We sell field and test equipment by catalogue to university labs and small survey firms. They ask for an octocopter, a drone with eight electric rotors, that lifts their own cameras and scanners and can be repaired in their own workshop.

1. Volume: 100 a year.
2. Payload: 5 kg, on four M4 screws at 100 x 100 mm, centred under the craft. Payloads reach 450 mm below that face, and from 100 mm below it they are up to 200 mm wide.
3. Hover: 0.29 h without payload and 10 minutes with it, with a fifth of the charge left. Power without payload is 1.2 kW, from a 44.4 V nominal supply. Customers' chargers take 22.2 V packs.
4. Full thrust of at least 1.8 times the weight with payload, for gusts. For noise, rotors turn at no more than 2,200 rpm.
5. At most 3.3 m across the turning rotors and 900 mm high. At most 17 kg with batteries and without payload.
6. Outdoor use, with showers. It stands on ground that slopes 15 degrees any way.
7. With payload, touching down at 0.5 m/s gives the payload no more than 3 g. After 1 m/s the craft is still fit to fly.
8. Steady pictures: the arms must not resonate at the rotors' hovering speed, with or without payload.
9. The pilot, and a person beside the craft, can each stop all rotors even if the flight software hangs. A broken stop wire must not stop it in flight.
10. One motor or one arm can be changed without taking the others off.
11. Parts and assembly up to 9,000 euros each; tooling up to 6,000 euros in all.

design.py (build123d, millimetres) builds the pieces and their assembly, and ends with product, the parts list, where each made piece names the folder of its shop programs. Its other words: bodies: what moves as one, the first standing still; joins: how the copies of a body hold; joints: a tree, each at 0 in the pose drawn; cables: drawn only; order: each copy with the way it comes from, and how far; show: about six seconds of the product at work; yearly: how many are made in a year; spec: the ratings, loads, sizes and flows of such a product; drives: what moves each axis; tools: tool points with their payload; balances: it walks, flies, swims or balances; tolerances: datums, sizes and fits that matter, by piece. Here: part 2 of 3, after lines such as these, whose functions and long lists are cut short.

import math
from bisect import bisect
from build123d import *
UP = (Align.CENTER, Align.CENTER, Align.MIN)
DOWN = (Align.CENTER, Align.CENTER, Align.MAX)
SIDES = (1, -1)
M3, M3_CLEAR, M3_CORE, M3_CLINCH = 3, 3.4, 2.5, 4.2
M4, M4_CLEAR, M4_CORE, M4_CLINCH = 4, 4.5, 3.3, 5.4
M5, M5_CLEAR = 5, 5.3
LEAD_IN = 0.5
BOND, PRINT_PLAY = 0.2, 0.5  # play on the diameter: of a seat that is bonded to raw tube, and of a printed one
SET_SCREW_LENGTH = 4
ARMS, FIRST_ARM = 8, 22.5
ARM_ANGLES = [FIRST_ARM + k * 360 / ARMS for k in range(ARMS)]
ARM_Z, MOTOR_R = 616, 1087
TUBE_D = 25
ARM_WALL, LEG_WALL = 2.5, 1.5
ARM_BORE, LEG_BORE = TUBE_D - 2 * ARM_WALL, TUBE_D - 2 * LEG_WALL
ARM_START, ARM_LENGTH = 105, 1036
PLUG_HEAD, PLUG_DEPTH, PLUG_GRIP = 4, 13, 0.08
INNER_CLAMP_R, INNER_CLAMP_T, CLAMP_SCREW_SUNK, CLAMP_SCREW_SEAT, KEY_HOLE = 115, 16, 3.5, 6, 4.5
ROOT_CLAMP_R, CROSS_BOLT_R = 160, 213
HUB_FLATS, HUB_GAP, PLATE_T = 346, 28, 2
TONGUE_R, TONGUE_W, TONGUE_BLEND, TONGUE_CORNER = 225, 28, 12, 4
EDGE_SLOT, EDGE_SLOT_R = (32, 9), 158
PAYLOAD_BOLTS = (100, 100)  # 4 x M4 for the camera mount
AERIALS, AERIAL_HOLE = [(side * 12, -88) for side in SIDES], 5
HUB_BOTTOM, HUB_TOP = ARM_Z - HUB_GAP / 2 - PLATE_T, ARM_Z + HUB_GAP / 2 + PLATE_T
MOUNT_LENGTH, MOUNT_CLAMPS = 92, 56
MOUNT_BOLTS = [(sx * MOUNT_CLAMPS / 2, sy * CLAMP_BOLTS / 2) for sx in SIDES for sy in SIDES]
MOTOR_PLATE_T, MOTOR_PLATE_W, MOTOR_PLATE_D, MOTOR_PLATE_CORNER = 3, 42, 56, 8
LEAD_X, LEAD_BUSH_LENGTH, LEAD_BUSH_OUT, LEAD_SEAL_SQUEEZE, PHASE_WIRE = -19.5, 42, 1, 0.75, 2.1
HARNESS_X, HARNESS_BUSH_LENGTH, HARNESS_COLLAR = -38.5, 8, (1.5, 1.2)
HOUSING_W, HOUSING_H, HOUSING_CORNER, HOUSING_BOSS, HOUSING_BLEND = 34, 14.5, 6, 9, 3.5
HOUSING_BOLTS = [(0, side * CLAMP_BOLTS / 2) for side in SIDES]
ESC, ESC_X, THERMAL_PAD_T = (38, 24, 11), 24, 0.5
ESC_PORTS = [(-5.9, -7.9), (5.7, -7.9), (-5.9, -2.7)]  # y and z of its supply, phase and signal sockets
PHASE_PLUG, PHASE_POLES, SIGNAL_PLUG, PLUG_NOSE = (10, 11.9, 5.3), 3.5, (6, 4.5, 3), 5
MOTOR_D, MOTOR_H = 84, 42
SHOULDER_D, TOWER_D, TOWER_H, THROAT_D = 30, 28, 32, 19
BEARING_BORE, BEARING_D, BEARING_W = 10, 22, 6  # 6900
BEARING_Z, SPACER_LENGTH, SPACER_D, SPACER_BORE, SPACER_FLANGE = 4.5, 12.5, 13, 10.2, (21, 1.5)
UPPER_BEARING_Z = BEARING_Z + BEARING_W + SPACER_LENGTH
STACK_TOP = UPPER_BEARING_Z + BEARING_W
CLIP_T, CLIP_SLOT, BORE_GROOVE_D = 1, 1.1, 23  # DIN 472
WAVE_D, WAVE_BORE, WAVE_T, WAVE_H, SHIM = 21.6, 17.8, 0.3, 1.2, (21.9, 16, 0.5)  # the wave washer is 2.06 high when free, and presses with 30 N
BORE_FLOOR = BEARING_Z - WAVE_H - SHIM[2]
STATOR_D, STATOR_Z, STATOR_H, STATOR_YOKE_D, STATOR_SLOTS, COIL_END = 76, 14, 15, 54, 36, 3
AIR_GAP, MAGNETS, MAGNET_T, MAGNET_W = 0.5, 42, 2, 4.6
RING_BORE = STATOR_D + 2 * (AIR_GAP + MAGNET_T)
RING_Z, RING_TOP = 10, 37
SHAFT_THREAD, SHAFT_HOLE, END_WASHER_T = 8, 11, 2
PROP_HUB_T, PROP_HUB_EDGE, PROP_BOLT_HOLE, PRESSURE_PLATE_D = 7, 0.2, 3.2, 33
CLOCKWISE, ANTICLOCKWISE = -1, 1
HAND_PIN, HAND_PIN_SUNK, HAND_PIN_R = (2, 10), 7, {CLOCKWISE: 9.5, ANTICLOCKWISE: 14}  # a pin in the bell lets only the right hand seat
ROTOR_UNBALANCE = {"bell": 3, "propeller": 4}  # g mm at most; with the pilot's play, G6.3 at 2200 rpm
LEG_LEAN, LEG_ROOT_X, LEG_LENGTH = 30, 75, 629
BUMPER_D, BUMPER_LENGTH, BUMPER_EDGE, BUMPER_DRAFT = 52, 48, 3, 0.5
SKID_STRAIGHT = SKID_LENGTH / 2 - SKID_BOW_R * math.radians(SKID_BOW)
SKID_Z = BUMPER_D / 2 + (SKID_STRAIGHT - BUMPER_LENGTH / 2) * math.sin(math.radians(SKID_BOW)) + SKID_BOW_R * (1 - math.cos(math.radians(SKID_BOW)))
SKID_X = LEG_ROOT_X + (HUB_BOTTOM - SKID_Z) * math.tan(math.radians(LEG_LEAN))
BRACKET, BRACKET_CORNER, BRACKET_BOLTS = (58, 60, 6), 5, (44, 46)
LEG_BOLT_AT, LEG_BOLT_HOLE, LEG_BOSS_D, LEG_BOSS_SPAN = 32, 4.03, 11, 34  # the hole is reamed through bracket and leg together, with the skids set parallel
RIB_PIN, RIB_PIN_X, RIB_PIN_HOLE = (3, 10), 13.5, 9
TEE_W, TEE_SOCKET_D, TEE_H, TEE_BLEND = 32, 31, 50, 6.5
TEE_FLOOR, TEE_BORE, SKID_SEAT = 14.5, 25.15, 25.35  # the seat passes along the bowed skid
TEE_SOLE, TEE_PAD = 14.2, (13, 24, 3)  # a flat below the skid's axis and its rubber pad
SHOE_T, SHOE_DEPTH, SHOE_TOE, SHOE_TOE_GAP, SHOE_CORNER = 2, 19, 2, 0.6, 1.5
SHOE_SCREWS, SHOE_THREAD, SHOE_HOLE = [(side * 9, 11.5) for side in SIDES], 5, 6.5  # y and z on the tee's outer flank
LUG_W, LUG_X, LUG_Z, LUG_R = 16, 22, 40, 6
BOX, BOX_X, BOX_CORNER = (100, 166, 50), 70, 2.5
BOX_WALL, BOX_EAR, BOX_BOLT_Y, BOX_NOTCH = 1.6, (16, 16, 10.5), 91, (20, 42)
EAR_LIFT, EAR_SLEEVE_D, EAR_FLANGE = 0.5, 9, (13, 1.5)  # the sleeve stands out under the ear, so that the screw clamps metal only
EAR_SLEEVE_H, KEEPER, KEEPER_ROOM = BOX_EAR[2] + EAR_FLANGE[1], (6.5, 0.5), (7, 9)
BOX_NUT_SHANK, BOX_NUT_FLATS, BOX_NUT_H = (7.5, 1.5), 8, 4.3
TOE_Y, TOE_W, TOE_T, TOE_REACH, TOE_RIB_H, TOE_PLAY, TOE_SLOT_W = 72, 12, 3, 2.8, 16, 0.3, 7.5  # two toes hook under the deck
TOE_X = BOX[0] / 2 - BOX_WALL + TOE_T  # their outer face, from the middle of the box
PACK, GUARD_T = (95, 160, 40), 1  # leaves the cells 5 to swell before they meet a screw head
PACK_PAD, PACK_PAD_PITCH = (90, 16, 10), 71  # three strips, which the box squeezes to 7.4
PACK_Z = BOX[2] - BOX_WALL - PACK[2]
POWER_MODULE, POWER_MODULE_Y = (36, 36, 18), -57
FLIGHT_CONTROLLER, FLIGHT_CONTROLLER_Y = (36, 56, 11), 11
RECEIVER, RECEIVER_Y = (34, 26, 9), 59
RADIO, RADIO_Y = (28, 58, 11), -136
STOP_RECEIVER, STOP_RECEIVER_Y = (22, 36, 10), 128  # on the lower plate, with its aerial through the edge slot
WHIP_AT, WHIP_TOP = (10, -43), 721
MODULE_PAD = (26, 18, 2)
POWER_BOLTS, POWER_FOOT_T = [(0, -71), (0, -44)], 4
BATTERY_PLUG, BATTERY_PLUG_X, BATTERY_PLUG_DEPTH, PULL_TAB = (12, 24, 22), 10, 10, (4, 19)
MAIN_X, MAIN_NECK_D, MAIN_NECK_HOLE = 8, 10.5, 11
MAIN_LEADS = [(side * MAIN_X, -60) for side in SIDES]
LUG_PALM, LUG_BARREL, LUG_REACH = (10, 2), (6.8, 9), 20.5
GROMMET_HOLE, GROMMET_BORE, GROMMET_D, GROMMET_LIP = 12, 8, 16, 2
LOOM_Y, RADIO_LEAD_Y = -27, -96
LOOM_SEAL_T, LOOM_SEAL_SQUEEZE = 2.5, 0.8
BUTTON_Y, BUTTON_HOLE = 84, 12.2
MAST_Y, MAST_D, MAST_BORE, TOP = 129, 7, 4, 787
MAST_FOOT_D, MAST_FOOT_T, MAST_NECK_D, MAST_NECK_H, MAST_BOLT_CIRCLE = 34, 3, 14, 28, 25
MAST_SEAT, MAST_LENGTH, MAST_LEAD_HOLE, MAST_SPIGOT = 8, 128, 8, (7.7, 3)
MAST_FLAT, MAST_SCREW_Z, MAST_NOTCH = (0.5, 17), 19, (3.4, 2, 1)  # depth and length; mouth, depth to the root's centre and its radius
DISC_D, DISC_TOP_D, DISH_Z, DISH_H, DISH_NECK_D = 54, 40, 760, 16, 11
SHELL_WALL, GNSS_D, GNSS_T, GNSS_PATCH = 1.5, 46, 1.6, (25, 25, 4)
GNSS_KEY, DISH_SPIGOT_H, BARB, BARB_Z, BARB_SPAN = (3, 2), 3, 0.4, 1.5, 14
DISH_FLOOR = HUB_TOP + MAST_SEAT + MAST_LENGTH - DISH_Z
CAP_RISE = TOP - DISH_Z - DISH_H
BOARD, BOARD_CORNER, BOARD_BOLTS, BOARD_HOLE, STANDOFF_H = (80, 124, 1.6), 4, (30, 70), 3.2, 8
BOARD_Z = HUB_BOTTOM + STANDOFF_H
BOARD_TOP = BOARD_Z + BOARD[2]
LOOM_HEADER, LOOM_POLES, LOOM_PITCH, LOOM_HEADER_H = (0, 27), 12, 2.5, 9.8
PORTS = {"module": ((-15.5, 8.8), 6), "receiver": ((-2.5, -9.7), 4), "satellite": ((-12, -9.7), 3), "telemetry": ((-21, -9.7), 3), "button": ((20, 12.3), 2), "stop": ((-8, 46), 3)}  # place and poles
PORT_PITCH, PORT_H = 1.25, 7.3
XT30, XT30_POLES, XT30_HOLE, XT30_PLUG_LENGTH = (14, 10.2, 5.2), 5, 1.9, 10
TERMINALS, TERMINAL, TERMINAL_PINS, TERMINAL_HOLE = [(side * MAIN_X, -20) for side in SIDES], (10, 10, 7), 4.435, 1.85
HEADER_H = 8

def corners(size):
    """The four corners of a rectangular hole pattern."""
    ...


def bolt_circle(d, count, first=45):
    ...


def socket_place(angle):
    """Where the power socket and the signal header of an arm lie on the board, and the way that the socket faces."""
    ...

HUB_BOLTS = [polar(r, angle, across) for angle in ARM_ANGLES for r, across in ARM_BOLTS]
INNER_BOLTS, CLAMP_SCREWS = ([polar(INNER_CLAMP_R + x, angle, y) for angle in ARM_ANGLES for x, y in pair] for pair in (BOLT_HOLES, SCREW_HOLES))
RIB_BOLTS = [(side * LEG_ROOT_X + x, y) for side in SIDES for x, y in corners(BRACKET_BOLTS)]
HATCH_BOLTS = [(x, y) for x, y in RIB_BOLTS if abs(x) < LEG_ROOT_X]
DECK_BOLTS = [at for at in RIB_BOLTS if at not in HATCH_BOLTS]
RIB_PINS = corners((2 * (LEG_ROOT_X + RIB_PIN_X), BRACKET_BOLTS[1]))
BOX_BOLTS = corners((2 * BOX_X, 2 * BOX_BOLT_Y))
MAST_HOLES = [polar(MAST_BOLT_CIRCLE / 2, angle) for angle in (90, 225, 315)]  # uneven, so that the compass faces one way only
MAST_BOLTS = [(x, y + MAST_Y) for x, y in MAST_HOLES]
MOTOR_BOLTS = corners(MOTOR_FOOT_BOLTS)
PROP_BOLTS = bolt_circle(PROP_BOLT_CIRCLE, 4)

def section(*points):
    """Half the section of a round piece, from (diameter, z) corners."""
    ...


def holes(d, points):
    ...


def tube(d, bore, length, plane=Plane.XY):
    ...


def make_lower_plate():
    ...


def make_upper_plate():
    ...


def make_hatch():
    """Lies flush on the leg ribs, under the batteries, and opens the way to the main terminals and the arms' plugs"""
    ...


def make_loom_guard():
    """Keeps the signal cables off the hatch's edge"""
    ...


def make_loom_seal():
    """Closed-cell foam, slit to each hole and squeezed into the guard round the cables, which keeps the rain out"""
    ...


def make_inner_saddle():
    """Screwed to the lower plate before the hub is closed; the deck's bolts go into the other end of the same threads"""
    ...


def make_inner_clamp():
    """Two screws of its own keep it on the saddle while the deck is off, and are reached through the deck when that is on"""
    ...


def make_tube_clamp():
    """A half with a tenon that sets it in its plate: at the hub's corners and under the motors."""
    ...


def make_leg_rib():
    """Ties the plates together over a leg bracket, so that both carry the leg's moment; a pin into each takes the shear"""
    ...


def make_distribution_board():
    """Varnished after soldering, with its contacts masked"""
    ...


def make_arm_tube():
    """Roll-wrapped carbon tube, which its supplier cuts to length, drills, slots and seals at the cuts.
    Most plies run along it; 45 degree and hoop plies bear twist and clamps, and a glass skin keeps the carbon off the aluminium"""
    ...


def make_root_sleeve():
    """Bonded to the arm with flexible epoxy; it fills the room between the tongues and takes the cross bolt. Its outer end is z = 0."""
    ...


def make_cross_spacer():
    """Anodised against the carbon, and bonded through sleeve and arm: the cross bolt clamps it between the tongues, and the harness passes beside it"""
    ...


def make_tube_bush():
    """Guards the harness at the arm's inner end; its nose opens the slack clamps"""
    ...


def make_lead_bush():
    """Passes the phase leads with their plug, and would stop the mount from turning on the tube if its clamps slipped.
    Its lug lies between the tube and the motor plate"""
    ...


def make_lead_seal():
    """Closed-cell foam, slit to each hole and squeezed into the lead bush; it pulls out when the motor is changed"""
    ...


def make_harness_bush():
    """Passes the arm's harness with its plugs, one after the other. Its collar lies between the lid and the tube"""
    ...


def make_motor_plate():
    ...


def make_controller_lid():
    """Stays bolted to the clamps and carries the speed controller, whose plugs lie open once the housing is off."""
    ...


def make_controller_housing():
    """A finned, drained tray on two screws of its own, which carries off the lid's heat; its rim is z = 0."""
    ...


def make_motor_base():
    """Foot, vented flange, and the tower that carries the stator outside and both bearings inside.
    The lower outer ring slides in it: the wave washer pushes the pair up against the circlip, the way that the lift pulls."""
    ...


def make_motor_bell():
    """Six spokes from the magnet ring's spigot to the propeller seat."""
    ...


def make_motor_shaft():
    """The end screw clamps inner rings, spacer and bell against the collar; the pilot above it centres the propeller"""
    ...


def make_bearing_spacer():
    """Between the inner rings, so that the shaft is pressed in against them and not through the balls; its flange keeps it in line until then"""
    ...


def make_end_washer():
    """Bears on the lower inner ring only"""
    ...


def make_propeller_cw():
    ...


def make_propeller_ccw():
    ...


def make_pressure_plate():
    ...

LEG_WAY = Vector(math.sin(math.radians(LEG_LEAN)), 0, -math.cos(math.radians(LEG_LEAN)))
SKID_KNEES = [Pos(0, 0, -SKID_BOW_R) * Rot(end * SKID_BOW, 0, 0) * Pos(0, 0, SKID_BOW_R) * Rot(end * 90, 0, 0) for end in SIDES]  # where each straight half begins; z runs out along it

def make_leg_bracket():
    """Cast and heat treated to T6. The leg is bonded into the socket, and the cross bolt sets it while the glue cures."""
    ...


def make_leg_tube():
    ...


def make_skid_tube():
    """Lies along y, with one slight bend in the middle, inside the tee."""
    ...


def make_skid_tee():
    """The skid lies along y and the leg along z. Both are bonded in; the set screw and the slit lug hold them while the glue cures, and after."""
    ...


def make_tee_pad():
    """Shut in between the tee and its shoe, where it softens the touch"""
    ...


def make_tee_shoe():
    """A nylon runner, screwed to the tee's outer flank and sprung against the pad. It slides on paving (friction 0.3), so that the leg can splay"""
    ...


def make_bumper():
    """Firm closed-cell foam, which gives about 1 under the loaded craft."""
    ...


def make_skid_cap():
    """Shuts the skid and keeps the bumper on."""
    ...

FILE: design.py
# ---------------------------------------------------------------- on the hub


def make_battery_box():
    """Open below; the pack stays in it. Its toes are hooked under the deck, and it is swung down onto two captive screws, either of which then holds it alone.
    The leads leave through the notch in its inner side."""
    w, length, h = BOX
    inside, under = w / 2 - BOX_WALL, -PLATE_T - TOE_PLAY
    with BuildPart() as box:
        Box(w, length, h, align=UP)
        fillet(box.edges().filter_by(lambda e: e.center().Z > 1), BOX_CORNER)
        with BuildSketch(Plane.XY.offset(EAR_LIFT)):
            RectangleRounded(BOX_EAR[0], length + 2 * BOX_EAR[1], BOX_CORNER)
        extrude(amount=BOX_EAR[2] - EAR_LIFT)
        with BuildSketch(*[Plane.XZ.offset(side * TOE_Y) for side in SIDES]):
            Polygon((inside, TOE_RIB_H), (inside, under - TOE_T + LEAD_IN), (inside + LEAD_IN, under - TOE_T), (TOE_X, under - TOE_T), (TOE_X + TOE_REACH, under - TOE_T / 2),
                    (TOE_X + TOE_REACH, under), (TOE_X, under), (TOE_X, TOE_RIB_H / 2), (w / 2, TOE_RIB_H), align=None)
        extrude(amount=TOE_W / 2, both=True)
        with BuildSketch():
            RectangleRounded(w - 2 * BOX_WALL, length - 2 * BOX_WALL, BOX_CORNER - BOX_WALL)
        extrude(amount=h - BOX_WALL, mode=Mode.SUBTRACT)
        with BuildSketch(Plane.YZ.offset(-w / 2)):
            RectangleRounded(BOX_NOTCH[0], 2 * BOX_NOTCH[1], BOX_CORNER)
        extrude(amount=BOX_WALL, mode=Mode.SUBTRACT)
        with Locations(*[(0, side * BOX_BOLT_Y) for side in SIDES]):
            Hole((EAR_SLEEVE_D + PRINT_PLAY) / 2)
    return box.part


def make_ear_sleeve():
    """Bonded into the box's ear, which its flange holds down. The screw clamps it to the deck with 1.5 N m, and backs out of its nut within the keeper's room"""
    (flange, _), (room, depth), ear = EAR_FLANGE, KEEPER_ROOM, BOX_EAR[2]
    with BuildPart() as sleeve:
        revolve(section((room, 0), (EAR_SLEEVE_D, 0), (EAR_SLEEVE_D, ear), (flange, ear), (flange, EAR_SLEEVE_H), (M4_CLEAR, EAR_SLEEVE_H), (M4_CLEAR, depth), (room, depth)))
    return sleeve.part


def make_battery_pad():
    """A strip of soft closed-cell foam (25 kPa at a quarter squeezed) under the pack's guard, between the screw heads; three press with 110 N"""
    return case(PACK_PAD, BOX_CORNER, 0)


def make_battery_guard():
    """Stuck under the pack, to keep its cells off the screw heads"""
    return case((*PACK[:2], GUARD_T), BOX_CORNER, 0)


def make_module_pad():
    """Damping foam, taped on both faces"""
    with BuildPart() as pad:
        with BuildSketch():
            RectangleRounded(*MODULE_PAD[:2], 2)
        extrude(amount=MODULE_PAD[2])
    return pad.part


def make_mast_foot():
    """Its spigot sets it in the plate and leads the receiver's cable through; a set screw on the mast's flat points the compass."""
    (spigot, depth), seat = MAST_SPIGOT, MAST_D + BOND
    with BuildPart() as foot:
        revolve(section((MAST_BORE, LEAD_IN - depth), (MAST_BORE + 2 * LEAD_IN, -depth), (spigot - 2 * LEAD_IN, -depth), (spigot, LEAD_IN - depth), (spigot, 0),
                        (MAST_FOOT_D, 0), (MAST_FOOT_D, MAST_FOOT_T), (MAST_NECK_D, MAST_FOOT_T), (MAST_NECK_D, MAST_NECK_H - 2), (MAST_NECK_D - 4, MAST_NECK_H),
                        (seat + 2 * LEAD_IN, MAST_NECK_H), (seat, MAST_NECK_H - LEAD_IN), (seat, MAST_SEAT), (MAST_BORE, MAST_SEAT)))
        with Locations(*MAST_HOLES):
            Hole(M3_CLEAR / 2)
        with Locations((0, 0, MAST_SCREW_Z)):
            Cylinder(M3 / 2, MAST_NECK_D, rotation=(-90, 0, 0), align=UP, mode=Mode.SUBTRACT)
    return foot.part


def mast_notch(end, less=0):
    """The tapered notch in the mast's upper end, seen from +y; less makes the dish's key of it."""
    mouth, depth, root = MAST_NOTCH
    with BuildSketch(Plane.XZ) as notch:
        Polygon((less - mouth / 2, end), (less - root, end - depth), (root - less, end - depth), (mouth / 2 - less, end), align=None)
        with Locations((0, end - depth)):
            Circle(root - less)
    return notch.sketch


def make_mast():
    """A flat at the foot and a notch at the top, both toward +y, carry the heading up to the compass"""
    with BuildPart() as mast:
        add(tube(MAST_D, MAST_BORE, MAST_LENGTH))
        with Locations((0, MAST_D / 2 - MAST_FLAT[0])):
            Box(MAST_D, MAST_D, MAST_FLAT[1], align=(Align.CENTER, Align.MIN, Align.MIN), mode=Mode.SUBTRACT)
        extrude(mast_notch(MAST_LENGTH), amount=MAST_D, dir=(0, 1, 0), mode=Mode.SUBTRACT)
    return mast.part


def make_antenna_dish():
    """A cone from the mast to the rim, keyed to the mast and to the receiver on its ledge, with three barbs for the cap."""
    bore, spigot, ledge, top = MAST_D + PRINT_PLAY, DISC_D - 2 * SHELL_WALL - PRINT_PLAY, GNSS_D - 4, DISH_H + DISH_SPIGOT_H
    with BuildPart() as dish:
        revolve(section((bore, 0), (DISH_NECK_D, 0), (DISH_NECK_D + 2, 4), (DISC_D, DISH_H - 2), (DISC_D, DISH_H), (spigot, DISH_H), (spigot, top),
                        (GNSS_D + PRINT_PLAY, top), (GNSS_D + PRINT_PLAY, DISH_H), (ledge, DISH_H), (ledge, DISH_H - 2), (DISH_NECK_D + 8, DISH_FLOOR + SHELL_WALL),
                        (MAST_BORE, DISH_FLOOR + SHELL_WALL), (MAST_BORE, DISH_FLOOR), (bore, DISH_FLOOR)))
        extrude(mast_notch(DISH_FLOOR, BOND / 4).translate((0, MAST_BORE / 2, 0)), amount=(bore - MAST_BORE) / 2 + LEAD_IN, dir=(0, 1, 0))
        with Locations((0, GNSS_D / 2 - GNSS_KEY[1] + PRINT_PLAY / 2, DISH_H)):
            Box(GNSS_KEY[0] - PRINT_PLAY, GNSS_KEY[1] + LEAD_IN, DISH_SPIGOT_H, align=(Align.CENTER, Align.MIN, Align.MIN))
        tip, under = spigot + PRINT_PLAY + 2 * BARB, DISH_H + BARB_Z
        barb = revolve(section((spigot - 1, under), (tip, under), (tip, under + 0.3), (spigot, top), (spigot - 1, top)), revolution_arc=BARB_SPAN, mode=Mode.PRIVATE)
        with PolarLocations(0, 3):
            add(barb)
    return dish.part


def make_antenna_cap():
    """Snaps over the barbs, and can be prised off to reach the receiver and its plug."""
    inner = DISC_D - 2 * SHELL_WALL
    groove = inner + 2 * BARB + BOND
    with BuildPart() as cap:
        revolve(section((inner, 0), (DISC_D, 0), (DISC_D, 4), (DISC_TOP_D, CAP_RISE), (0, CAP_RISE), (0, CAP_RISE - SHELL_WALL),
                        (DISC_TOP_D - 1.2, CAP_RISE - SHELL_WALL), (inner, 3.4), (groove, DISH_SPIGOT_H - LEAD_IN), (groove, BARB_Z - 0.1), (inner, BARB_Z - 0.1)))
        fillet(cap.edges().filter_by(GeomType.CIRCLE).filter_by(lambda e: e.center().Z > 3.5 and e.radius >= DISC_TOP_D / 2 - 0.01), 3)
    return cap.part


# ---------------------------------------------------------------- bought units


def make_stator():
    """Laminated core on a spoked hub, 36 wound teeth, and the block where the phase leads end"""
    shoe = STATOR_D / 2 - 1.2
    with BuildPart() as stator:
        with BuildSketch():
            Circle(STATOR_D / 2)
            Circle(shoe, mode=Mode.SUBTRACT)
            with PolarLocations(shoe, STATOR_SLOTS, 180 / STATOR_SLOTS):
                Rectangle(4, 1.4, mode=Mode.SUBTRACT)
            with PolarLocations((STATOR_YOKE_D / 2 + shoe) / 2, STATOR_SLOTS):
                Rectangle(shoe - STATOR_YOKE_D / 2 + 1, 2.2)
            Circle(STATOR_YOKE_D / 2)
            Circle(TOWER_D / 2, mode=Mode.SUBTRACT)
            add(holes(8, bolt_circle(TOWER_D + 12, 8, 180)[1:]), mode=Mode.SUBTRACT)
        extrude(amount=STATOR_H)
        with Locations((0, 0, STATOR_H / 2)):
            with PolarLocations((STATOR_YOKE_D / 2 + shoe) / 2, STATOR_SLOTS):
                Box(shoe - STATOR_YOKE_D / 2 - 1.4, 4.4, STATOR_H + 2 * COIL_END)
        with Locations((LEAD_X - 1, 0)):
            Box(9, 10, 2, align=DOWN)
    return stator.part


def make_magnet_ring():
    """A steel flux ring lined with 42 neodymium magnets."""
    with BuildPart() as ring:
        add(tube(MOTOR_D, RING_BORE, RING_TOP - RING_Z))
        with BuildSketch(Plane.XY.offset(STATOR_Z - RING_Z)):
            with PolarLocations(STATOR_D / 2 + AIR_GAP, MAGNETS):
                Rectangle(MAGNET_T + 0.1, MAGNET_W, align=(Align.MIN, Align.CENTER))
        extrude(amount=STATOR_H)
    return ring.part


def make_bearing_inner():
    return tube(13.8, BEARING_BORE, BEARING_W)


def make_bearing_outer():
    """With the balls, and the shields a little below its faces."""
    with BuildPart() as ring:
        revolve(section((14.2, 0.3), (18.4, 0.3), (18.4, 0), (BEARING_D - 0.6, 0), (BEARING_D, 0.3), (BEARING_D, BEARING_W - 0.3), (BEARING_D - 0.6, BEARING_W),
                        (18.4, BEARING_W), (18.4, BEARING_W - 0.3), (14.2, BEARING_W - 0.3)))
    return ring.part


def make_wave_washer():
    """Three waves, drawn at its working height."""
    rise, turns = (WAVE_H - WAVE_T) / 2, [math.radians(10 * k) for k in range(36)]
    rims = [Edge.make_spline([(d / 2 * math.cos(a), d / 2 * math.sin(a), rise + rise * math.cos(3 * a)) for a in turns], periodic=True) for d in (WAVE_BORE, WAVE_D)]
    with BuildPart() as washer:
        extrude(Face.make_surface_from_curves(*rims), amount=WAVE_T, dir=(0, 0, 1))
    return washer.part


def make_spring_pin(d, length):
    with BuildPart() as pin:
        Cylinder(d / 2, length, align=DOWN)
        chamfer(pin.edges().filter_by(GeomType.CIRCLE), 0.1 * d)
        Hole(0.3 * d)
        Box(0.12 * d, d, length, align=(Align.CENTER, Align.MAX, Align.MAX), mode=Mode.SUBTRACT)
    return pin.part


def make_bore_circlip():
    outer = BORE_GROOVE_D / 2
    with BuildPart() as ring:
        with BuildSketch():
            Circle(outer + 1)
            with Locations((0, -0.5)):
                Circle(outer - 2, mode=Mode.SUBTRACT)
            with Locations((0, -6.9)):
                Rectangle(13, 6, align=(Align.CENTER, Align.MAX))
            Circle(outer, mode=Mode.INTERSECT)
            Rectangle(5.1, 2 * outer, align=(Align.CENTER, Align.MAX), mode=Mode.SUBTRACT)
            add(holes(2, [(side * 4.5, -8.6) for side in SIDES]), mode=Mode.SUBTRACT)
        extrude(amount=CLIP_T)
    return ring.part


def make_shim():
    return tube(*SHIM)


def make_arm_plug():
    """Its ribs are drawn a little into the tube; free, they are wider still"""
    sleeve = ARM_BORE - 2.4
    with BuildPart() as plug:
        Cylinder(TUBE_D / 2, PLUG_HEAD, align=UP)
        fillet(plug.edges().sort_by(Axis.Z)[-1], 1.6)
        Cylinder(sleeve / 2, PLUG_DEPTH, align=DOWN)
        with Locations(*[(0, 0, -2.8 * (k + 1)) for k in range(4)]):
            Cylinder((ARM_BORE + PLUG_GRIP) / 2, 0.9, align=UP)
        Cylinder(sleeve / 2 - 1.6, PLUG_DEPTH, align=DOWN, mode=Mode.SUBTRACT)
    return plug.part


def make_grommet():
    with BuildPart() as grommet:
        with Locations((0, 0, GROMMET_LIP / 2), (0, 0, -PLATE_T - GROMMET_LIP / 2)):
            Cylinder(GROMMET_D / 2, GROMMET_LIP)
        fillet(grommet.edges().filter_by(GeomType.CIRCLE), 0.8)
        Cylinder(GROMMET_HOLE / 2, PLATE_T, align=DOWN)
        Hole(GROMMET_BORE / 2)
        fillet(grommet.edges().filter_by(GeomType.CIRCLE).filter_by(lambda e: abs(e.radius - GROMMET_BORE / 2) < 0.01), 0.4)
    return grommet.part


def case(size, corner=2, edge=0.8):
    """The plain case of a bought unit."""
    with BuildPart() as unit:
        with BuildSketch():
            RectangleRounded(*size[:2], corner)
        extrude(amount=size[2])
        if edge:
            chamfer(unit.faces().sort_by(Axis.Z)[-1].edges(), edge)
    return unit.part


def cable_plug(size):
    """A plug whose body lies along +x, with its nose toward -x"""
    with BuildPart() as plug:
        Box(*size, align=(Align.MIN, Align.CENTER, Align.CENTER))
        Box(PLUG_NOSE, size[1] - 1.6, size[2] - 1.6, align=(Align.MAX, Align.CENTER, Align.CENTER))
    return plug.part


def make_phase_plug():
    return cable_plug(PHASE_PLUG)


def make_signal_plug():
    return cable_plug(SIGNAL_PLUG)


def make_speed_controller():
    """Potted in its case, with the heat spreader at z = 0 and three keyed sockets in its inner end"""
    with BuildPart() as esc:
        Box(*ESC, align=DOWN)
        fillet(esc.edges().filter_by(Axis.Z).group_by(Axis.X)[-1], 3)
        for plug, (y, z) in zip((make_power_plug(), make_phase_plug(), make_signal_plug()), ESC_PORTS):
            with Locations(Pos(-ESC[0] / 2, y, z) * Rot(0, 0, 180)):
                add(plug, mode=Mode.SUBTRACT)
    return esc.part


def make_thermal_pad():
    return case((*ESC[:2], THERMAL_PAD_T), edge=0)


def make_battery():
    with BuildPart() as pack:
        add(case(PACK, 3, 1.5))
        with Locations((-PACK[0] / 2, 0, PACK[2])):
            Box(12, BOX_NOTCH[0], 44, mode=Mode.SUBTRACT)  # recess for the leads
    return pack.part


def make_power_module():
    """Battery sockets on top; below, the necks of its two output leads, which line their holes in the plate"""
    with BuildPart() as module:
        add(case(POWER_MODULE))
        with Locations(*[(x, y - POWER_MODULE_Y) for x, y in MAIN_LEADS]):
            Cylinder(MAIN_NECK_D / 2, PLATE_T, align=DOWN)
        with Locations(*[(x, y - POWER_MODULE_Y, POWER_MODULE[2]) for x, y in POWER_BOLTS]):
            CounterBoreHole(M3_CLEAR / 2, 3.25, POWER_MODULE[2] - POWER_FOOT_T)
        with Locations(*[(side * BATTERY_PLUG_X, 0, POWER_MODULE[2] - BATTERY_PLUG_DEPTH) for side in SIDES]):
            add(make_battery_plug(), mode=Mode.SUBTRACT)
    return module.part


def make_main_terminal():
    """A tapped brass block, soldered into the board by its pins"""
    with BuildPart() as terminal:
        Box(*TERMINAL, align=UP)
        Hole(M5 / 2)
    return terminal.part


def make_main_lug():
    """Crimped on the power module's lead; its sleeved barrel points to -y and hangs below the palm"""
    (w, t), (d, length) = LUG_PALM, LUG_BARREL
    with BuildPart() as lug:
        with BuildSketch():
            Circle(w / 2)
            Rectangle(w, LUG_REACH - length + t, align=(Align.CENTER, Align.MAX))
            Circle(M5_CLEAR / 2, mode=Mode.SUBTRACT)
        extrude(amount=t)
        with Locations((0, length / 2 - LUG_REACH, t + 0.2 - d / 2)):
            Cylinder(d / 2, length, rotation=(90, 0, 0))
    return lug.part


def make_battery_plug():
    """Keyed by two cut corners. The leads leave its other end, and a ribbed tab rises to the top of the boxes for finger and thumb"""
    t, h = PULL_TAB
    with BuildPart() as plug:
        Box(*BATTERY_PLUG, align=UP)
        chamfer(plug.edges().filter_by(Axis.Z).group_by(Axis.Y)[0], 3)
        with Locations((0, 0, BATTERY_PLUG[2])):
            Box(BATTERY_PLUG[0], t, h, align=UP)
        with Locations(*[(0, 0, BATTERY_PLUG[2] + h - 4 * k) for k in range(4)]):
            Box(BATTERY_PLUG[0], t + 2, 1.6, align=DOWN)
    return plug.part


def make_flight_controller():
    with BuildPart() as unit:
        add(case(FLIGHT_CONTROLLER, 4, 1.5))
        with Locations((0, 0, FLIGHT_CONTROLLER[2])):
            with GridLocations(22, 13, 2, 3):
                Box(5, 10, 6, mode=Mode.SUBTRACT)  # spare sockets
    return unit.part


def make_receiver():
    return case(RECEIVER)


def make_stop_receiver():
    """Sealed; its aerial hangs from an elbow through the lower plate"""
    y, mid = EDGE_SLOT_R - STOP_RECEIVER_Y, STOP_RECEIVER[2] / 2
    with BuildPart() as unit:
        add(case(STOP_RECEIVER))
        with Locations((0, y + 3, mid)):
            Cylinder(3, y + 4 - STOP_RECEIVER[1] / 2, rotation=(90, 0, 0), align=UP)
        with Locations((0, y, mid)):
            Cylinder(2, 45, align=DOWN)
    return unit.part


def make_aerial():
    """A quarter-wave whip that leans 45 degrees on its foot, under the hub and in sight of the pilot"""
    with BuildPart() as aerial:
        revolve(section((0, -5), (4, -5), (8, -1), (8, 0), (AERIAL_HOLE - BOND, 0), (AERIAL_HOLE - BOND, PLATE_T + 1), (0, PLATE_T + 1)))
        with Locations((0, 0, -2.5)):
            Cylinder(1, 35, rotation=(0, -45, 0), align=DOWN)
    return aerial.part


def make_telemetry_radio():
    """With its aerial socket, elbow and whip."""
    x, y = WHIP_AT
    high, mid = WHIP_TOP - HUB_TOP - MODULE_PAD[2], RADIO[2] / 2
    with BuildPart() as radio:
        add(case(RADIO))
        with Locations((x, y - 4, mid)):
            Cylinder(3.2, -y - RADIO[1] / 2 + 5, rotation=(-90, 0, 0), align=UP)
        with Locations((x, y, mid - 4)):
            Cylinder(4.5, 22, align=UP)
            Cylinder(2, high - mid, align=UP)
        with Locations((x, y, high)):
            Cylinder(3.5, 10, align=DOWN)
    return radio.part


def make_satellite_receiver():
    with BuildPart() as unit:
        Cylinder(GNSS_D / 2, GNSS_T, align=UP)
        with Locations((0, GNSS_D / 2)):
            Box(GNSS_KEY[0], 2 * GNSS_KEY[1], GNSS_T, align=UP, mode=Mode.SUBTRACT)  # marks its heading
        with Locations((0, 0, GNSS_T)):
            Box(*GNSS_PATCH, align=UP)
        Box(9, 6, 3, align=DOWN)  # its socket
    return unit.part


def make_stop_button():
    """Body and plunger are drawn as one"""
    with BuildPart() as button:
        revolve(section((0, -18), (10, -18), (10, -12), (12, -12), (12, 0), (14, 0), (14, 0.7), (12.4, 1.5), (9, 1.5), (9, 1.8), (0, 1.8)))
        with Locations(*[(side * 2.5, 0, -18) for side in SIDES]):
            Box(0.5, 2.2, 5, align=DOWN)
    return button.part


def make_button_nut():
    with BuildPart() as nut:
        with BuildSketch(Plane.XY.offset(-PLATE_T)):
            RegularPolygon(7, 6, major_radius=False)
            Circle(6.04, mode=Mode.SUBTRACT)
        extrude(amount=-3)
    return nut.part


def make_power_socket():
    """XT30PW: its pins stand at the origin and its mouth faces +x"""
    with BuildPart() as socket:
        with Locations((XT30[0] / 2 - 2, 0)):
            Box(*XT30, align=UP)
        with Locations((XT30[0] - 2, 0, XT30[2] / 2)):
            Box(10, XT30[1] - 1.6, XT30[2] - 1.6, mode=Mode.SUBTRACT)
    return socket.part


def make_power_plug():
    return cable_plug((XT30_PLUG_LENGTH, *XT30[1:]))


def make_signal_header():
    """A two-pole JST PH header with its keyed plug in it"""
    with BuildPart() as pair:
        Box(5.9, 4.5, HEADER_H - 2, align=UP)
        Box(4.8, 3.6, HEADER_H, align=UP)
    return pair.part


def make_loom_header():
    """A JST XA header with its latched plug in it"""
    with BuildPart() as pair:
        Box(LOOM_PITCH * (LOOM_POLES + 1), 6.4, LOOM_HEADER_H - 2.2, align=UP)
        Box(LOOM_PITCH * LOOM_POLES + 1, 4.6, LOOM_HEADER_H, align=UP)
    return pair.part


def make_port_header(poles):
    """A JST GH header with its latched plug in it"""
    with BuildPart() as pair:
        Box(PORT_PITCH * poles + 3.25, 4.25, 4.05, align=UP)
        Box(PORT_PITCH * (poles + 1), 4.15, PORT_H, align=UP)
    return pair.part


def screw(d, length, head, key, sunk):
    """A socket screw, from the (diameter, z) corners of its head."""
    with BuildPart() as bolt:
        revolve(section((0, -length), (0.77 * d, -length), (d, 0.12 * d - length), (d, 0), *head, (0, head[-1][1])))
        with BuildSketch(Plane.XY.offset(head[-1][1])):
            RegularPolygon(key / 2, 6, major_radius=False)
        extrude(amount=-sunk, mode=Mode.SUBTRACT)
    return bolt.part


def make_button_screw(d, length):
    w, h, key = {M3: (5.7, 1.65, 2), M4: (7.6, 2.2, 2.5), M5: (9.5, 2.75, 3)}[d]
    return screw(d, length, [(w, 0), (w, 0.15 * h), (0.85 * w, 0.55 * h), (0.52 * w, h)], key, 0.65 * h)


def make_cap_screw(d, length):
    w, key = {M3: (5.5, 2.5), M4: (7, 3)}[d]
    return screw(d, length, [(w, 0), (w, 0.9 * d), (0.9 * w, d)], key, 0.55 * d)


def make_set_screw(length):
    with BuildPart() as grub:
        revolve(section((0, -length), (2.3, -length), (M3, 0.35 - length), (M3, 0), (0, 0)))
        with BuildSketch():
            RegularPolygon(0.75, 6, major_radius=False)
        extrude(amount=-1.2, mode=Mode.SUBTRACT)
    return grub.part


def make_box_nut():
    """Self-clinching, with a nylon insert that locks the screw"""
    with BuildPart() as nut:
        with BuildSketch():
            RegularPolygon(BOX_NUT_FLATS / 2, 6, major_radius=False)
        extrude(amount=BOX_NUT_H)
        Cylinder(BOX_NUT_SHANK[0] / 2, BOX_NUT_SHANK[1], align=DOWN)
        Hole(M4 / 2)
    return nut.part

def make_screw_keeper():
    """Grips the box screw's thread inside the sleeve, so that it can't fall out"""
    return tube(KEEPER[0], M4, KEEPER[1])


def make_lock_nut():
    with BuildPart() as nut:
        with BuildSketch():
            RegularPolygon(3.5, 6, major_radius=False)
        extrude(amount=3.2)
        Cylinder(3.3, 5, align=UP)
        Hole(M4 / 2)
    return nut.part


def make_clinch_nut(d):
    shank, w, h = {M3: (M3_CLINCH, 6.3, 1.5), M4: (M4_CLINCH, 7.9, 2)}[d]
    with BuildPart() as nut:
        revolve(section((d, -0.9), (shank, -0.9), (shank, 0), (w, 0), (w, h), (d, h)))
    return nut.part


def make_standoff():
    return tube(M3_CLINCH, M3, STANDOFF_H)


# ---------------------------------------------------------------- places

FLIP, OUTWARD, INWARD = Rot(180, 0, 0), Rot(0, 90, 0), Rot(0, -90, 0)
arms = [Rot(0, 0, angle) * Pos(0, 0, ARM_Z) for angle in ARM_ANGLES]
mounts = [arm * Pos(MOTOR_R, 0, 0) for arm in arms]
motors = [mount * Pos(0, 0, HUB_GAP / 2 + MOTOR_PLATE_T) for mount in mounts]
housings = [mount * Pos(0, 0, -HUB_GAP / 2 - PLATE_T) for mount in mounts]
controllers = [place * Pos(ESC_X, 0, -THERMAL_PAD_T) for place in housings]
supply_ports, phase_ports, signal_ports = ([place * Pos(-ESC[0] / 2, *at) * Rot(0, 0, 180) for place in controllers] for at in ESC_PORTS)
clamp_places = [arm * Pos(r, 0, 0) for arm in arms for r in (ROOT_CLAMP_R, MOTOR_R - MOUNT_CLAMPS / 2, MOTOR_R + MOUNT_CLAMPS / 2)]
hands = [CLOCKWISE, ANTICLOCKWISE] * (ARMS // 2)
sides = [Rot(0, 0, 0), Rot(0, 0, 180)]
brackets = [side * Pos(LEG_ROOT_X, 0, HUB_BOTTOM) for side in sides]
tees = [side * Pos(SKID_X, 0, SKID_Z) * Rot(0, -LEG_LEAN, 0) * Rot(0, 0, 180) for side in sides]
skids = [side * Pos(SKID_X, 0, SKID_Z) * Rot(0, 0, 180) for side in sides]
skid_ends = [skid * knee * Pos(0, 0, SKID_STRAIGHT) for skid in skids for knee in SKID_KNEES]
boxes = [side * Pos(BOX_X, 0, HUB_TOP) for side in sides]
sockets = [Pos(*at, BOARD_TOP) * Rot(0, 0, way) for at, _, way in map(socket_place, ARM_ANGLES)]
plugs = [socket * Pos(XT30[0] - 2, 0, XT30[2] / 2) for socket in sockets]
headers = [Pos(*at, BOARD_TOP) for _, at, _ in map(socket_place, ARM_ANGLES)]
MODULE_Z = HUB_TOP + MODULE_PAD[2]
PAD_YS = [FLIGHT_CONTROLLER_Y - 17, FLIGHT_CONTROLLER_Y + 17, RECEIVER_Y, RADIO_Y - 17, RADIO_Y + 17]
PLUG_Z = HUB_TOP + POWER_MODULE[2] - BATTERY_PLUG_DEPTH
LUG_SEAT = BOARD_TOP + TERMINAL[2]

if __name__ == "__main__":
    tube_clamp, inner_clamp, m3_clinch, m4_clinch = make_tube_clamp(), make_inner_clamp(), make_clinch_nut(M3), make_clinch_nut(M4)
    arm_tube, root_sleeve, tube_bush, arm_plug = make_arm_tube(), make_root_sleeve(), make_tube_bush(), make_arm_plug()
    lead_bush, lead_seal, harness_bush, motor_plate = make_lead_bush(), make_lead_seal(), make_harness_bush(), make_motor_plate()
    lid, housing, esc, thermal_pad = make_controller_lid(), make_controller_housing(), make_speed_controller(), make_thermal_pad()
    base, stator, ring, bell, shaft = make_motor_base(), make_stator(), make_magnet_ring(), make_motor_bell(), make_motor_shaft()
    inner, outer, spacer = make_bearing_inner(), make_bearing_outer(), make_bearing_spacer()
    bore_clip, wave_washer, shim, end_washer = make_bore_circlip(), make_wave_washer(), make_shim(), make_end_washer()
    prop_cw, prop_ccw, pressure_plate = make_propeller_cw(), make_propeller_ccw(), make_pressure_plate()
    bracket, rib, leg, tee, skid = make_leg_bracket(), make_leg_rib(), make_leg_tube(), make_skid_tee(), make_skid_tube()
    bumper, skid_cap, box, battery, battery_pad = make_bumper(), make_skid_cap(), make_battery_box(), make_battery(), make_battery_pad()
    module_pad, standoff, battery_plug, terminal, lug = make_module_pad(), make_standoff(), make_battery_plug(), make_main_terminal(), make_main_lug()
    power_socket, power_plug, signal_header = make_power_socket(), make_power_plug(), make_signal_header()
    phase_plug, signal_plug, aerial, tee_pad, shoe = make_phase_plug(), make_signal_plug(), make_aerial(), make_tee_pad(), make_tee_shoe()
    m3x8, m3x16, m3x35, m3x20 = make_button_screw(M3, 8), make_button_screw(M3, 16), make_button_screw(M3, 35), make_cap_screw(M3, 20)
    m4x10, m4x16, m4x40, m5x8 = make_button_screw(M4, 10), make_button_screw(M4, 16), make_cap_screw(M4, 40), make_button_screw(M5, 8)
    m4x8, lock_nut, set_screw, guard = make_button_screw(M4, 8), make_lock_nut(), make_set_screw(SET_SCREW_LENGTH), make_battery_guard()
    hand_pin, rib_pin, supply_header = make_spring_pin(*HAND_PIN), make_spring_pin(*RIB_PIN), make_port_header(PORTS["satellite"][1])
    ear_sleeve, m4x20, keeper, box_nut = make_ear_sleeve(), make_cap_screw(M4, 20), make_screw_keeper(), make_box_nut()
    cross_spacer, saddle, m3x6, m3x25 = make_cross_spacer(), make_inner_saddle(), make_button_screw(M3, 6), make_button_screw(M3, 25)
    halves = (FLIP, Rot(0, 0, 0))
    assembly = Compound(children=[
        Pos(0, 0, HUB_BOTTOM) * make_lower_plate(),  # Lower plate-1
        Pos(0, 0, HUB_TOP - PLATE_T) * make_upper_plate(),  # Upper plate-1
        Pos(0, 0, HUB_TOP - PLATE_T) * make_hatch(),  # Hatch-1
        *[place * half * tube_clamp for place in clamp_places for half in halves],  # Tube clamp
        *[arm * Pos(INNER_CLAMP_R, 0, 0) * FLIP * saddle for arm in arms],  # Inner saddle
        *[Pos(*at, HUB_BOTTOM) * FLIP * m3x6 for at in INNER_BOLTS],  # Saddle screw with thread lock
        *[arm * Pos(INNER_CLAMP_R, 0, 0) * inner_clamp for arm in arms],  # Inner clamp
        *[Pos(*at, ARM_Z + HUB_GAP / 2 - CLAMP_SCREW_SUNK) * m3x20 for at in CLAMP_SCREWS],  # Clamp screw with thread lock
        *[Pos(*at, HUB_TOP) * m3x25 for at in INNER_BOLTS],  # Inner bolt with thread lock
        *[Pos(*at, HUB_TOP) * m3x35 for at in HUB_BOLTS],  # Hub bolt with thread lock
        *[Pos(*at, HUB_BOTTOM) * FLIP * m3_clinch for at in HUB_BOLTS],  # Hub nut
        *[Pos(*at, HUB_TOP - PLATE_T) * FLIP * m3_clinch for at in MAST_BOLTS + POWER_BOLTS],  # Deck nut
        *[Pos(*at, HUB_TOP - PLATE_T) * FLIP * box_nut for at in BOX_BOLTS],  # Box nut
        *[Pos(*at, HUB_BOTTOM + PLATE_T) * m4_clinch for at in corners(PAYLOAD_BOLTS)],  # Payload nut
        *[arm * Pos(ARM_START, 0, 0) * arm_tube for arm in arms],  # Arm tube
        *[arm * Pos(TONGUE_R, 0, 0) * INWARD * root_sleeve for arm in arms],  # Root sleeve
        *[arm * Pos(CROSS_BOLT_R, 0, -HUB_GAP / 2) * cross_spacer for arm in arms],  # Cross spacer
        *[arm * Pos(ARM_START, 0, 0) * OUTWARD * tube_bush for arm in arms],  # Tube bush
        *[arm * Pos(ARM_START + ARM_LENGTH, 0, 0) * OUTWARD * arm_plug for arm in arms],  # Arm plug
        *[place * Pos(LEAD_X, 0, -LEAD_BUSH_OUT) * lead_bush for place in housings],  # Lead bush
        *[place * Pos(LEAD_X, 0) * lead_seal for place in housings],  # Lead seal
        *[mount * Pos(HARNESS_X, 0, -HUB_GAP / 2) * harness_bush for mount in mounts],  # Harness bush
        *[mount * Pos(0, 0, HUB_GAP / 2) * motor_plate for mount in mounts],  # Motor plate
        *[place * lid for place in housings],  # Controller lid
        *[place * housing for place in housings],  # Controller housing
        *[place * thermal_pad for place in controllers],  # Thermal pad
        *[place * esc for place in controllers],  # Speed controller
        *[place * phase_plug for place in phase_ports],  # Phase plug
        *[place * signal_plug for place in signal_ports],  # Signal plug
        *[place * Pos(*at) * FLIP * m3x35 for place in housings for at in MOUNT_BOLTS],  # Mount bolt with thread lock
        *[place * Pos(*at, -HOUSING_H) * FLIP * m3x20 for place in housings for at in HOUSING_BOLTS],  # Housing screw with thread lock
        *[place * Pos(*at, PLATE_T) * m3_clinch for place in housings for at in HOUSING_BOLTS],  # Lid nut
        *[motor * Pos(*at) * m3_clinch for motor in motors for at in MOUNT_BOLTS],  # Mount nut
        *[motor * Pos(*at, -MOTOR_PLATE_T) * FLIP * m4x10 for motor in motors for at in MOTOR_BOLTS],  # Motor screw with thread lock
        *[motor * base for motor in motors],  # Motor base
        *[motor * Pos(0, 0, STATOR_Z) * stator for motor in motors],  # Motor stator
        *[motor * Pos(0, 0, z) * outer for motor in motors for z in (BEARING_Z, UPPER_BEARING_Z)],  # Bearing outer ring
        *[motor * Pos(0, 0, z) * inner for motor in motors for z in (BEARING_Z, UPPER_BEARING_Z)],  # Bearing inner ring
        *[motor * Pos(0, 0, BEARING_Z + BEARING_W) * spacer for motor in motors],  # Bearing spacer
        *[motor * Pos(0, 0, STACK_TOP) * bore_clip for motor in motors],  # Bore circlip
        *[motor * Pos(0, 0, RING_Z) * ring for motor in motors],  # Magnet ring
        *[motor * bell for motor in motors],  # Motor bell
        *[motor * shaft for motor in motors],  # Motor shaft
        *[motor * Pos(0, 0, BORE_FLOOR) * shim for motor in motors],  # Shim
        *[motor * Pos(0, 0, BEARING_Z - WAVE_H) * wave_washer for motor in motors],  # Wave washer
        *[motor * Pos(0, 0, BEARING_Z - END_WASHER_T) * end_washer for motor in motors],  # End washer
        *[motor * Pos(0, 0, BEARING_Z - END_WASHER_T) * FLIP * m4x8 for motor in motors],  # End screw with thread lock
        *[motor * Pos(HAND_PIN_R[hand], 0, MOTOR_H - HAND_PIN_SUNK + HAND_PIN[1]) * hand_pin for motor, hand in zip(motors, hands)],  # Hand pin
        *[motor * Pos(0, 0, MOTOR_H) * prop_cw for motor in motors[0::2]],  # Propeller CW
        *[motor * Pos(0, 0, MOTOR_H) * prop_ccw for motor in motors[1::2]],  # Propeller CCW
        *[motor * Pos(0, 0, MOTOR_H + PROP_HUB_T) * pressure_plate for motor in motors],  # Pressure plate
        *[motor * Pos(*at, MOTOR_H + PROP_HUB_T + MOTOR_PLATE_T) * m3x16 for motor in motors for at in PROP_BOLTS],  # Propeller screw with thread lock
        *[place * bracket for place in brackets],  # Leg bracket
        *[side * Pos(LEG_ROOT_X, end * BRACKET_BOLTS[1] / 2, ARM_Z) * rib for side in sides for end in SIDES],  # Leg rib
        *[Pos(*at, ARM_Z) * half * Pos(0, 0, HUB_TOP - ARM_Z) * rib_pin for half in halves for at in RIB_PINS],  # Rib pin
        *[Pos(*at, HUB_BOTTOM - BRACKET[2]) * FLIP * m4x16 for at in RIB_BOLTS],  # Bracket screw with thread lock
        *[Pos(*at, HUB_TOP) * m4x10 for at in DECK_BOLTS],  # Rib screw with thread lock
        *[Pos(*at, HUB_TOP) * m4x10 for at in HATCH_BOLTS],  # Hatch screw with nylon patch
        *[place * Pos(LEG_WAY * LEG_BOLT_AT) * Rot(90, 0, 0) * Pos(0, 0, LEG_BOSS_SPAN / 2) * m4x40 for place in brackets],  # Leg bolt
        *[place * Pos(LEG_WAY * LEG_BOLT_AT) * Rot(-90, 0, 0) * Pos(0, 0, LEG_BOSS_SPAN / 2) * lock_nut for place in brackets],  # Leg nut
        *[place * Pos(0, 0, TEE_FLOOR) * leg for place in tees],  # Leg tube
        *[place * tee for place in tees],  # Skid tee
        *[place * Pos(LUG_X, LUG_W / 2, LUG_Z) * Rot(-90, 0, 0) * m4x16 for place in tees],  # Pinch screw with thread lock
        *[place * INWARD * Pos(0, 0, TUBE_D / 2 + SET_SCREW_LENGTH) * set_screw for place in tees],  # Skid set screw with thread lock
        *[side * Pos(SKID_X, 0, SKID_Z - TEE_SOLE - TEE_PAD[2]) * tee_pad for side in sides],  # Tee pad
        *[place * shoe for place in tees],  # Tee shoe
        *[place * Pos(-TEE_W / 2 - SHOE_T, *at) * INWARD * m3x6 for place in tees for at in SHOE_SCREWS],  # Shoe screw with thread lock
        *[place * skid for place in skids],  # Skid tube
        *[end * Pos(0, 0, -BUMPER_LENGTH / 2) * bumper for end in skid_ends],  # Bumper
        *[end * skid_cap for end in skid_ends],  # Skid cap
        *[Pos(*at, HUB_BOTTOM) * standoff for at in corners(BOARD_BOLTS)],  # Standoff
        Pos(0, 0, BOARD_Z) * make_distribution_board(),  # Distribution board-1
        *[Pos(*at, BOARD_TOP) * m3x8 for at in corners(BOARD_BOLTS)],  # Board screw with thread lock
        *[place * power_socket for place in sockets],  # Power socket
        *[place * power_plug for place in plugs + supply_ports],  # Power plug
        *[place * signal_header for place in headers],  # Signal header
        Pos(*LOOM_HEADER, BOARD_TOP) * make_loom_header(),  # Loom header-1
        Pos(*PORTS["module"][0], BOARD_TOP) * make_port_header(PORTS["module"][1]),  # Module header-1
        Pos(*PORTS["receiver"][0], BOARD_TOP) * make_port_header(PORTS["receiver"][1]),  # Receiver header-1
        Pos(*PORTS["button"][0], BOARD_TOP) * make_port_header(PORTS["button"][1]),  # Button header-1
        *[Pos(*PORTS[name][0], BOARD_TOP) * supply_header for name in ("satellite", "telemetry", "stop")],  # Supply header
        Pos(0, LOOM_Y, HUB_TOP) * make_loom_guard(),  # Loom guard-1
        Pos(0, LOOM_Y, HUB_TOP - (PLATE_T + LOOM_SEAL_T) / 2) * make_loom_seal(),  # Loom seal-1
        Pos(0, RADIO_LEAD_Y, HUB_TOP) * make_grommet(),  # Grommet-1
        Pos(0, BUTTON_Y, HUB_TOP) * make_stop_button(),  # Stop button-1
        Pos(0, BUTTON_Y, HUB_TOP) * make_button_nut(),  # Button nut-1
        Pos(0, POWER_MODULE_Y, HUB_TOP) * make_power_module(),  # Power module-1
        *[Pos(*at, HUB_TOP + POWER_FOOT_T) * m3x8 for at in POWER_BOLTS],  # Module screw with nylon patch
        *[Pos(*at, BOARD_TOP) * terminal for at in TERMINALS],  # Main terminal
        *[Pos(*at, LUG_SEAT) * lug for at in TERMINALS],  # Main lug
        *[Pos(*at, LUG_SEAT + LUG_PALM[1]) * m5x8 for at in TERMINALS],  # Terminal screw with nylon patch
        *[Pos(side * BATTERY_PLUG_X, POWER_MODULE_Y, PLUG_Z) * battery_plug for side in SIDES],  # Battery plug
        *[Pos(0, y, HUB_TOP) * module_pad for y in PAD_YS],  # Module pad
        Pos(0, FLIGHT_CONTROLLER_Y, MODULE_Z) * make_flight_controller(),  # Flight controller-1
        Pos(0, RECEIVER_Y, MODULE_Z) * make_receiver(),  # Radio receiver-1
        Pos(0, STOP_RECEIVER_Y, HUB_BOTTOM + PLATE_T) * make_stop_receiver(),  # Stop receiver-1
        *[Pos(*at, HUB_BOTTOM) * side * aerial for at, side in zip(AERIALS, sides)],  # Receiver aerial
        Pos(0, RADIO_Y, MODULE_Z) * make_telemetry_radio(),  # Telemetry radio-1
        *[place * Pos(0, k * PACK_PAD_PITCH) * battery_pad for place in boxes for k in (-1, 0, 1)],  # Battery pad
        *[place * Pos(0, 0, PACK_Z - GUARD_T) * guard for place in boxes],  # Battery guard
        *[place * Pos(0, 0, PACK_Z) * battery for place in boxes],  # Battery
        *[place * box for place in boxes],  # Battery box
        *[place * Pos(0, end * BOX_BOLT_Y) * ear_sleeve for place in boxes for end in SIDES],  # Ear sleeve
        *[place * Pos(0, end * BOX_BOLT_Y, EAR_SLEEVE_H) * m4x20 for place in boxes for end in SIDES],  # Box screw
        *[place * Pos(0, end * BOX_BOLT_Y, LEAD_IN) * keeper for place in boxes for end in SIDES],  # Screw keeper
        Pos(0, MAST_Y, HUB_TOP) * make_mast_foot(),  # Mast foot-1
        *[Pos(*at, HUB_TOP + MAST_FOOT_T) * m3x8 for at in MAST_BOLTS],  # Mast screw with thread lock
        Pos(0, MAST_Y, HUB_TOP + MAST_SEAT) * make_mast(),  # Mast-1
        Pos(0, MAST_Y + MAST_D / 2 - MAST_FLAT[0] + SET_SCREW_LENGTH, HUB_TOP + MAST_SCREW_Z) * Rot(-90, 0, 0) * set_screw,  # Mast set screw with thread lock-1
        Pos(0, MAST_Y, DISH_Z) * make_antenna_dish(),  # Antenna dish-1
        Pos(0, MAST_Y, DISH_Z + DISH_H) * make_satellite_receiver(),  # Satellite receiver-1
        Pos(0, MAST_Y, DISH_Z + DISH_H) * make_antenna_cap(),  # Antenna cap-1
    ])

# ---------------------------------------------------------------- product

HUB_BOLT, MOUNT_BOLT, MOTOR_SCREW, PROP_SCREW = "Hub bolt with thread lock", "Mount bolt with thread lock", "Motor screw with thread lock", "Propeller screw with thread lock"
ABOVE, BELOW = [0, 0, 1], [0, 0, -1]
ROTORS = [f"rotor {k}" for k in range(1, ARMS + 1)]


def copies(name, count, group=1):
    """The copies of a piece that belong to the given arm or leg, at count to each."""
    return [f"{name}-{(group - 1) * count + n + 1}" for n in range(count)]


def propeller_of(k):
    return f"Propeller {'CW' if hands[k - 1] == CLOCKWISE else 'CCW'}-{(k + 1) // 2}"


def point(place, x=0, y=0, z=0):
    return [round(v, 2) for v in (place * Pos(x, y, z)).position]


def way(place, x=0, y=0, z=0):
    return [round(v, 5) for v in (place * Pos(x, y, z)).position - place.position]


def put(what, comes_from=None, travel=20):
    step = {"put": [what] if isinstance(what, str) else what}
    return step if comes_from is None else {**step, "from": comes_from, "travel": travel}


def made(name, material, finish, **more):
    return {name: {"folder": name.lower().replace(" ", "_"), "material": material, "finish": finish, **more}}


def bought(name, what, material, finish, grams, **more):
    return {name: {"bought": what, "material": material, "finish": finish, "grams": grams, **more}}


AL6061, AL7075, NATURAL, BLACK = "aluminium 6061-T6", "aluminium 7075-T6", "anodised aluminium", "black anodised aluminium"
GREY_PLASTIC, BLACK_PLASTIC = "#c8c8c8 plastic", "black plastic"
MOTOR_KIT = "frameless brushless outrunner motor 7615, 36N42P, 56 KV, 44.4 V, 700 W"
PROPELLER = f"carbon fibre propeller 32 x 14 inch, {{}}, balanced to {ROTOR_UNBALANCE['propeller']} g mm, keyed hub with a 10 mm bore and 4 x M3 on 23"
CARBON_TUBE = (f"roll-wrapped high-modulus carbon fibre tube {TUBE_D} x {ARM_WALL}, M46J fibre, laminate modulus 190 GPa along and 19 GPa in shear, "
               f"grey glass skin ground to 0.05, supplied {ARM_LENGTH} long, drilled and slotted")
PUSH_BUTTON = "panel push button 12 mm, latching, flush, IP67, 2 A"
pieces = {
    **made("Lower plate", AL6061, NATURAL), **made("Upper plate", AL6061, NATURAL), **made("Hatch", AL6061, NATURAL),
    **made("Loom guard", "PA12", BLACK_PLASTIC), **made("Loom seal", "foam", "black foam"),
    **made("Tube clamp", AL6061, BLACK), **made("Inner clamp", AL6061, BLACK), **made("Inner saddle", AL6061, BLACK), **made("Leg rib", AL6061, BLACK),
    **made("Root sleeve", AL6061, NATURAL), **made("Cross spacer", AL6061, NATURAL),
    **made("Tube bush", "PA12", BLACK_PLASTIC), **made("Lead bush", "PA12", BLACK_PLASTIC), **made("Lead seal", "foam", "black foam"), **made("Harness bush", "PA12", BLACK_PLASTIC),
    **made("Motor plate", AL6061, BLACK), **made("Controller lid", AL6061, BLACK), **made("Controller housing", AL6061, BLACK),
    **made("Motor base", AL6061, BLACK), **made("Motor bell", AL6061, BLACK), **made("Motor shaft", "stainless steel 420", "stainless steel"),
    **made("Bearing spacer", AL6061, "aluminium"), **made("End washer", "stainless steel 304", "stainless steel"), **made("Pressure plate", AL6061, BLACK),
    **made("Leg bracket", "aluminium A356", "aluminium"), **made("Leg tube", AL7075, NATURAL), **made("Skid tee", AL6061, NATURAL), **made("Skid tube", AL7075, NATURAL),
    **made("Tee pad", "rubber EPDM", "black rubber"), **made("Tee shoe", "PA12", BLACK_PLASTIC), **made("Bumper", "foam", "light grey foam"), **made("Skid cap", "PA12", BLACK_PLASTIC),
    **made("Battery box", "PA12", GREY_PLASTIC), **made("Ear sleeve", AL6061, NATURAL), **made("Battery guard", "PET", "white plastic"),
    **made("Battery pad", "foam", "black foam"), **made("Module pad", "foam", "black foam"),
    **made("Mast foot", AL6061, BLACK), **made("Mast", AL7075, BLACK),
    **made("Antenna dish", "PA12", BLACK_PLASTIC), **made("Antenna cap", "PA12", BLACK_PLASTIC),
    **made("Distribution board", "FR4", "green"),
    **bought("Arm tube", CARBON_TUBE, "carbon fibre laminate", GREY_PLASTIC, 291),
    **bought("Propeller CW", PROPELLER.format("clockwise"), "carbon fibre laminate", "light grey paint", 120),
    **bought("Propeller CCW", PROPELLER.format("anticlockwise"), "carbon fibre laminate", "light grey paint", 120),
    **bought("Motor stator", MOTOR_KIT, "copper on silicon steel", "copper", 230),
    **bought("Magnet ring", MOTOR_KIT, "steel and neodymium", "blackened steel", 115),
    **bought("Speed controller", "sensorless brushless speed controller, potted, IP67, for 12S to 18S, 100 V, 30 A, current limit set to 13.5 A", "FR4", "dark blue plastic", 28),
    **bought("Thermal pad", "adhesive thermal pad 38 x 24 x 0.5, 3 W/mK", "silicone", "grey rubber", 1.2),
    **bought("Battery", "lithium polymer battery 6S, 22.2 V, 10 Ah, 15 C, with protection board and thermistor", "lithium polymer cells", "dark blue plastic", 1250),
    **bought("Battery plug", "anti-spark battery plug with ribbed pull tab, two 7 mm contacts, 150 A", "PA6", BLACK_PLASTIC, 16),
    **bought("Power module", "power module 100 V 150 A with series link, fuse, current and voltage sensor, one-way solid-state switch with pre-charge and an off input, "
             "5.3 V 3 A converter ahead of the switch, two battery sockets and two output leads",
             "ABS", GREY_PLASTIC, 60),
    **bought("Main lug", "crimp ring lug M5 for 8 AWG, tinned copper, sleeved", "copper", "tin", 3),
    **bought("Main terminal", "board screw terminal M5, 9 pins, 10 x 10, 160 A", "brass", "tin", 5, threads=[{"male": False, "d": M5, "pitch": 0.8, "from": [0, 0, TERMINAL[2]], "to": [0, 0, 0]}]),
    **bought("Flight controller", "flight controller 5 V 2.5 W, two redundant power inputs, 8 outputs, with gyroscopes and accelerometers on dampers, and barometer", "ABS", BLACK_PLASTIC, 36),
    **bought("Radio receiver", "radio control receiver 2.4 GHz with two aerial sockets and a switched output, 5 V 0.5 W", "ABS", GREY_PLASTIC, 10),
    **bought("Stop receiver", "emergency stop radio 2.4 GHz: sealed receiver with whip aerial and a switched output, 5 V 0.25 W, and its paired hand-held sender",
             "ABS", BLACK_PLASTIC, 20),
    **bought("Receiver aerial", "whip aerial 2.4 GHz on a 45 degree foot, with coaxial lead", "TPU", BLACK_PLASTIC, 2),
    **bought("Telemetry radio", "telemetry radio 868 MHz with whip aerial, 5 V 2 W", "ABS", BLACK_PLASTIC, 28),
    **bought("Satellite receiver", "GNSS receiver module with patch antenna and compass, 5 V 0.5 W", "FR4", "green plastic", 18),
    **bought("Power socket", "XT30PW board socket, 30 A", "PA6", "yellow plastic", 1.6),
    **bought("Power plug", "XT30 cable plug, 30 A", "PA6", "yellow plastic", 1.2),
    **bought("Phase plug", "keyed cable plug, 3 poles, crimp contacts, 30 A", "PA6", "yellow plastic", 1.5),
    **bought("Signal plug", "keyed cable plug, 2 poles, crimp contacts", "PA6", "white plastic", 0.2),
    **bought("Signal header", "JST PH header with plug, 2 poles", "PA6", "white plastic", 0.3),
    **bought("Loom header", "JST XA header with latched plug, 12 poles", "PA6", "white plastic", 2.4),
    **{f"{name} header": {"bought": f"JST GH header with latched plug, {PORTS[port][1]} poles", "material": "PA6", "finish": "white plastic", "grams": 0.3}
       for name, port in (("Module", "module"), ("Receiver", "receiver"), ("Supply", "satellite"), ("Button", "button"))},
    **bought("Stop button", PUSH_BUTTON, "stainless steel 304", "stainless steel", 5.8, threads=[{"male": True, "d": 12, "pitch": 0.75, "from": [0, 0, 0], "to": [0, 0, -12]}]),
    **bought("Button nut", PUSH_BUTTON, "nickel brass", "nickel", 1.1, threads=[{"male": False, "d": 12, "pitch": 0.75, "from": [0, 0, -2], "to": [0, 0, -5]}]),
    **bought("Arm plug", "tube end plug or cap, plug for tube dia. 25 x 1-2.5", "polyethylene", BLACK_PLASTIC, 2.9),
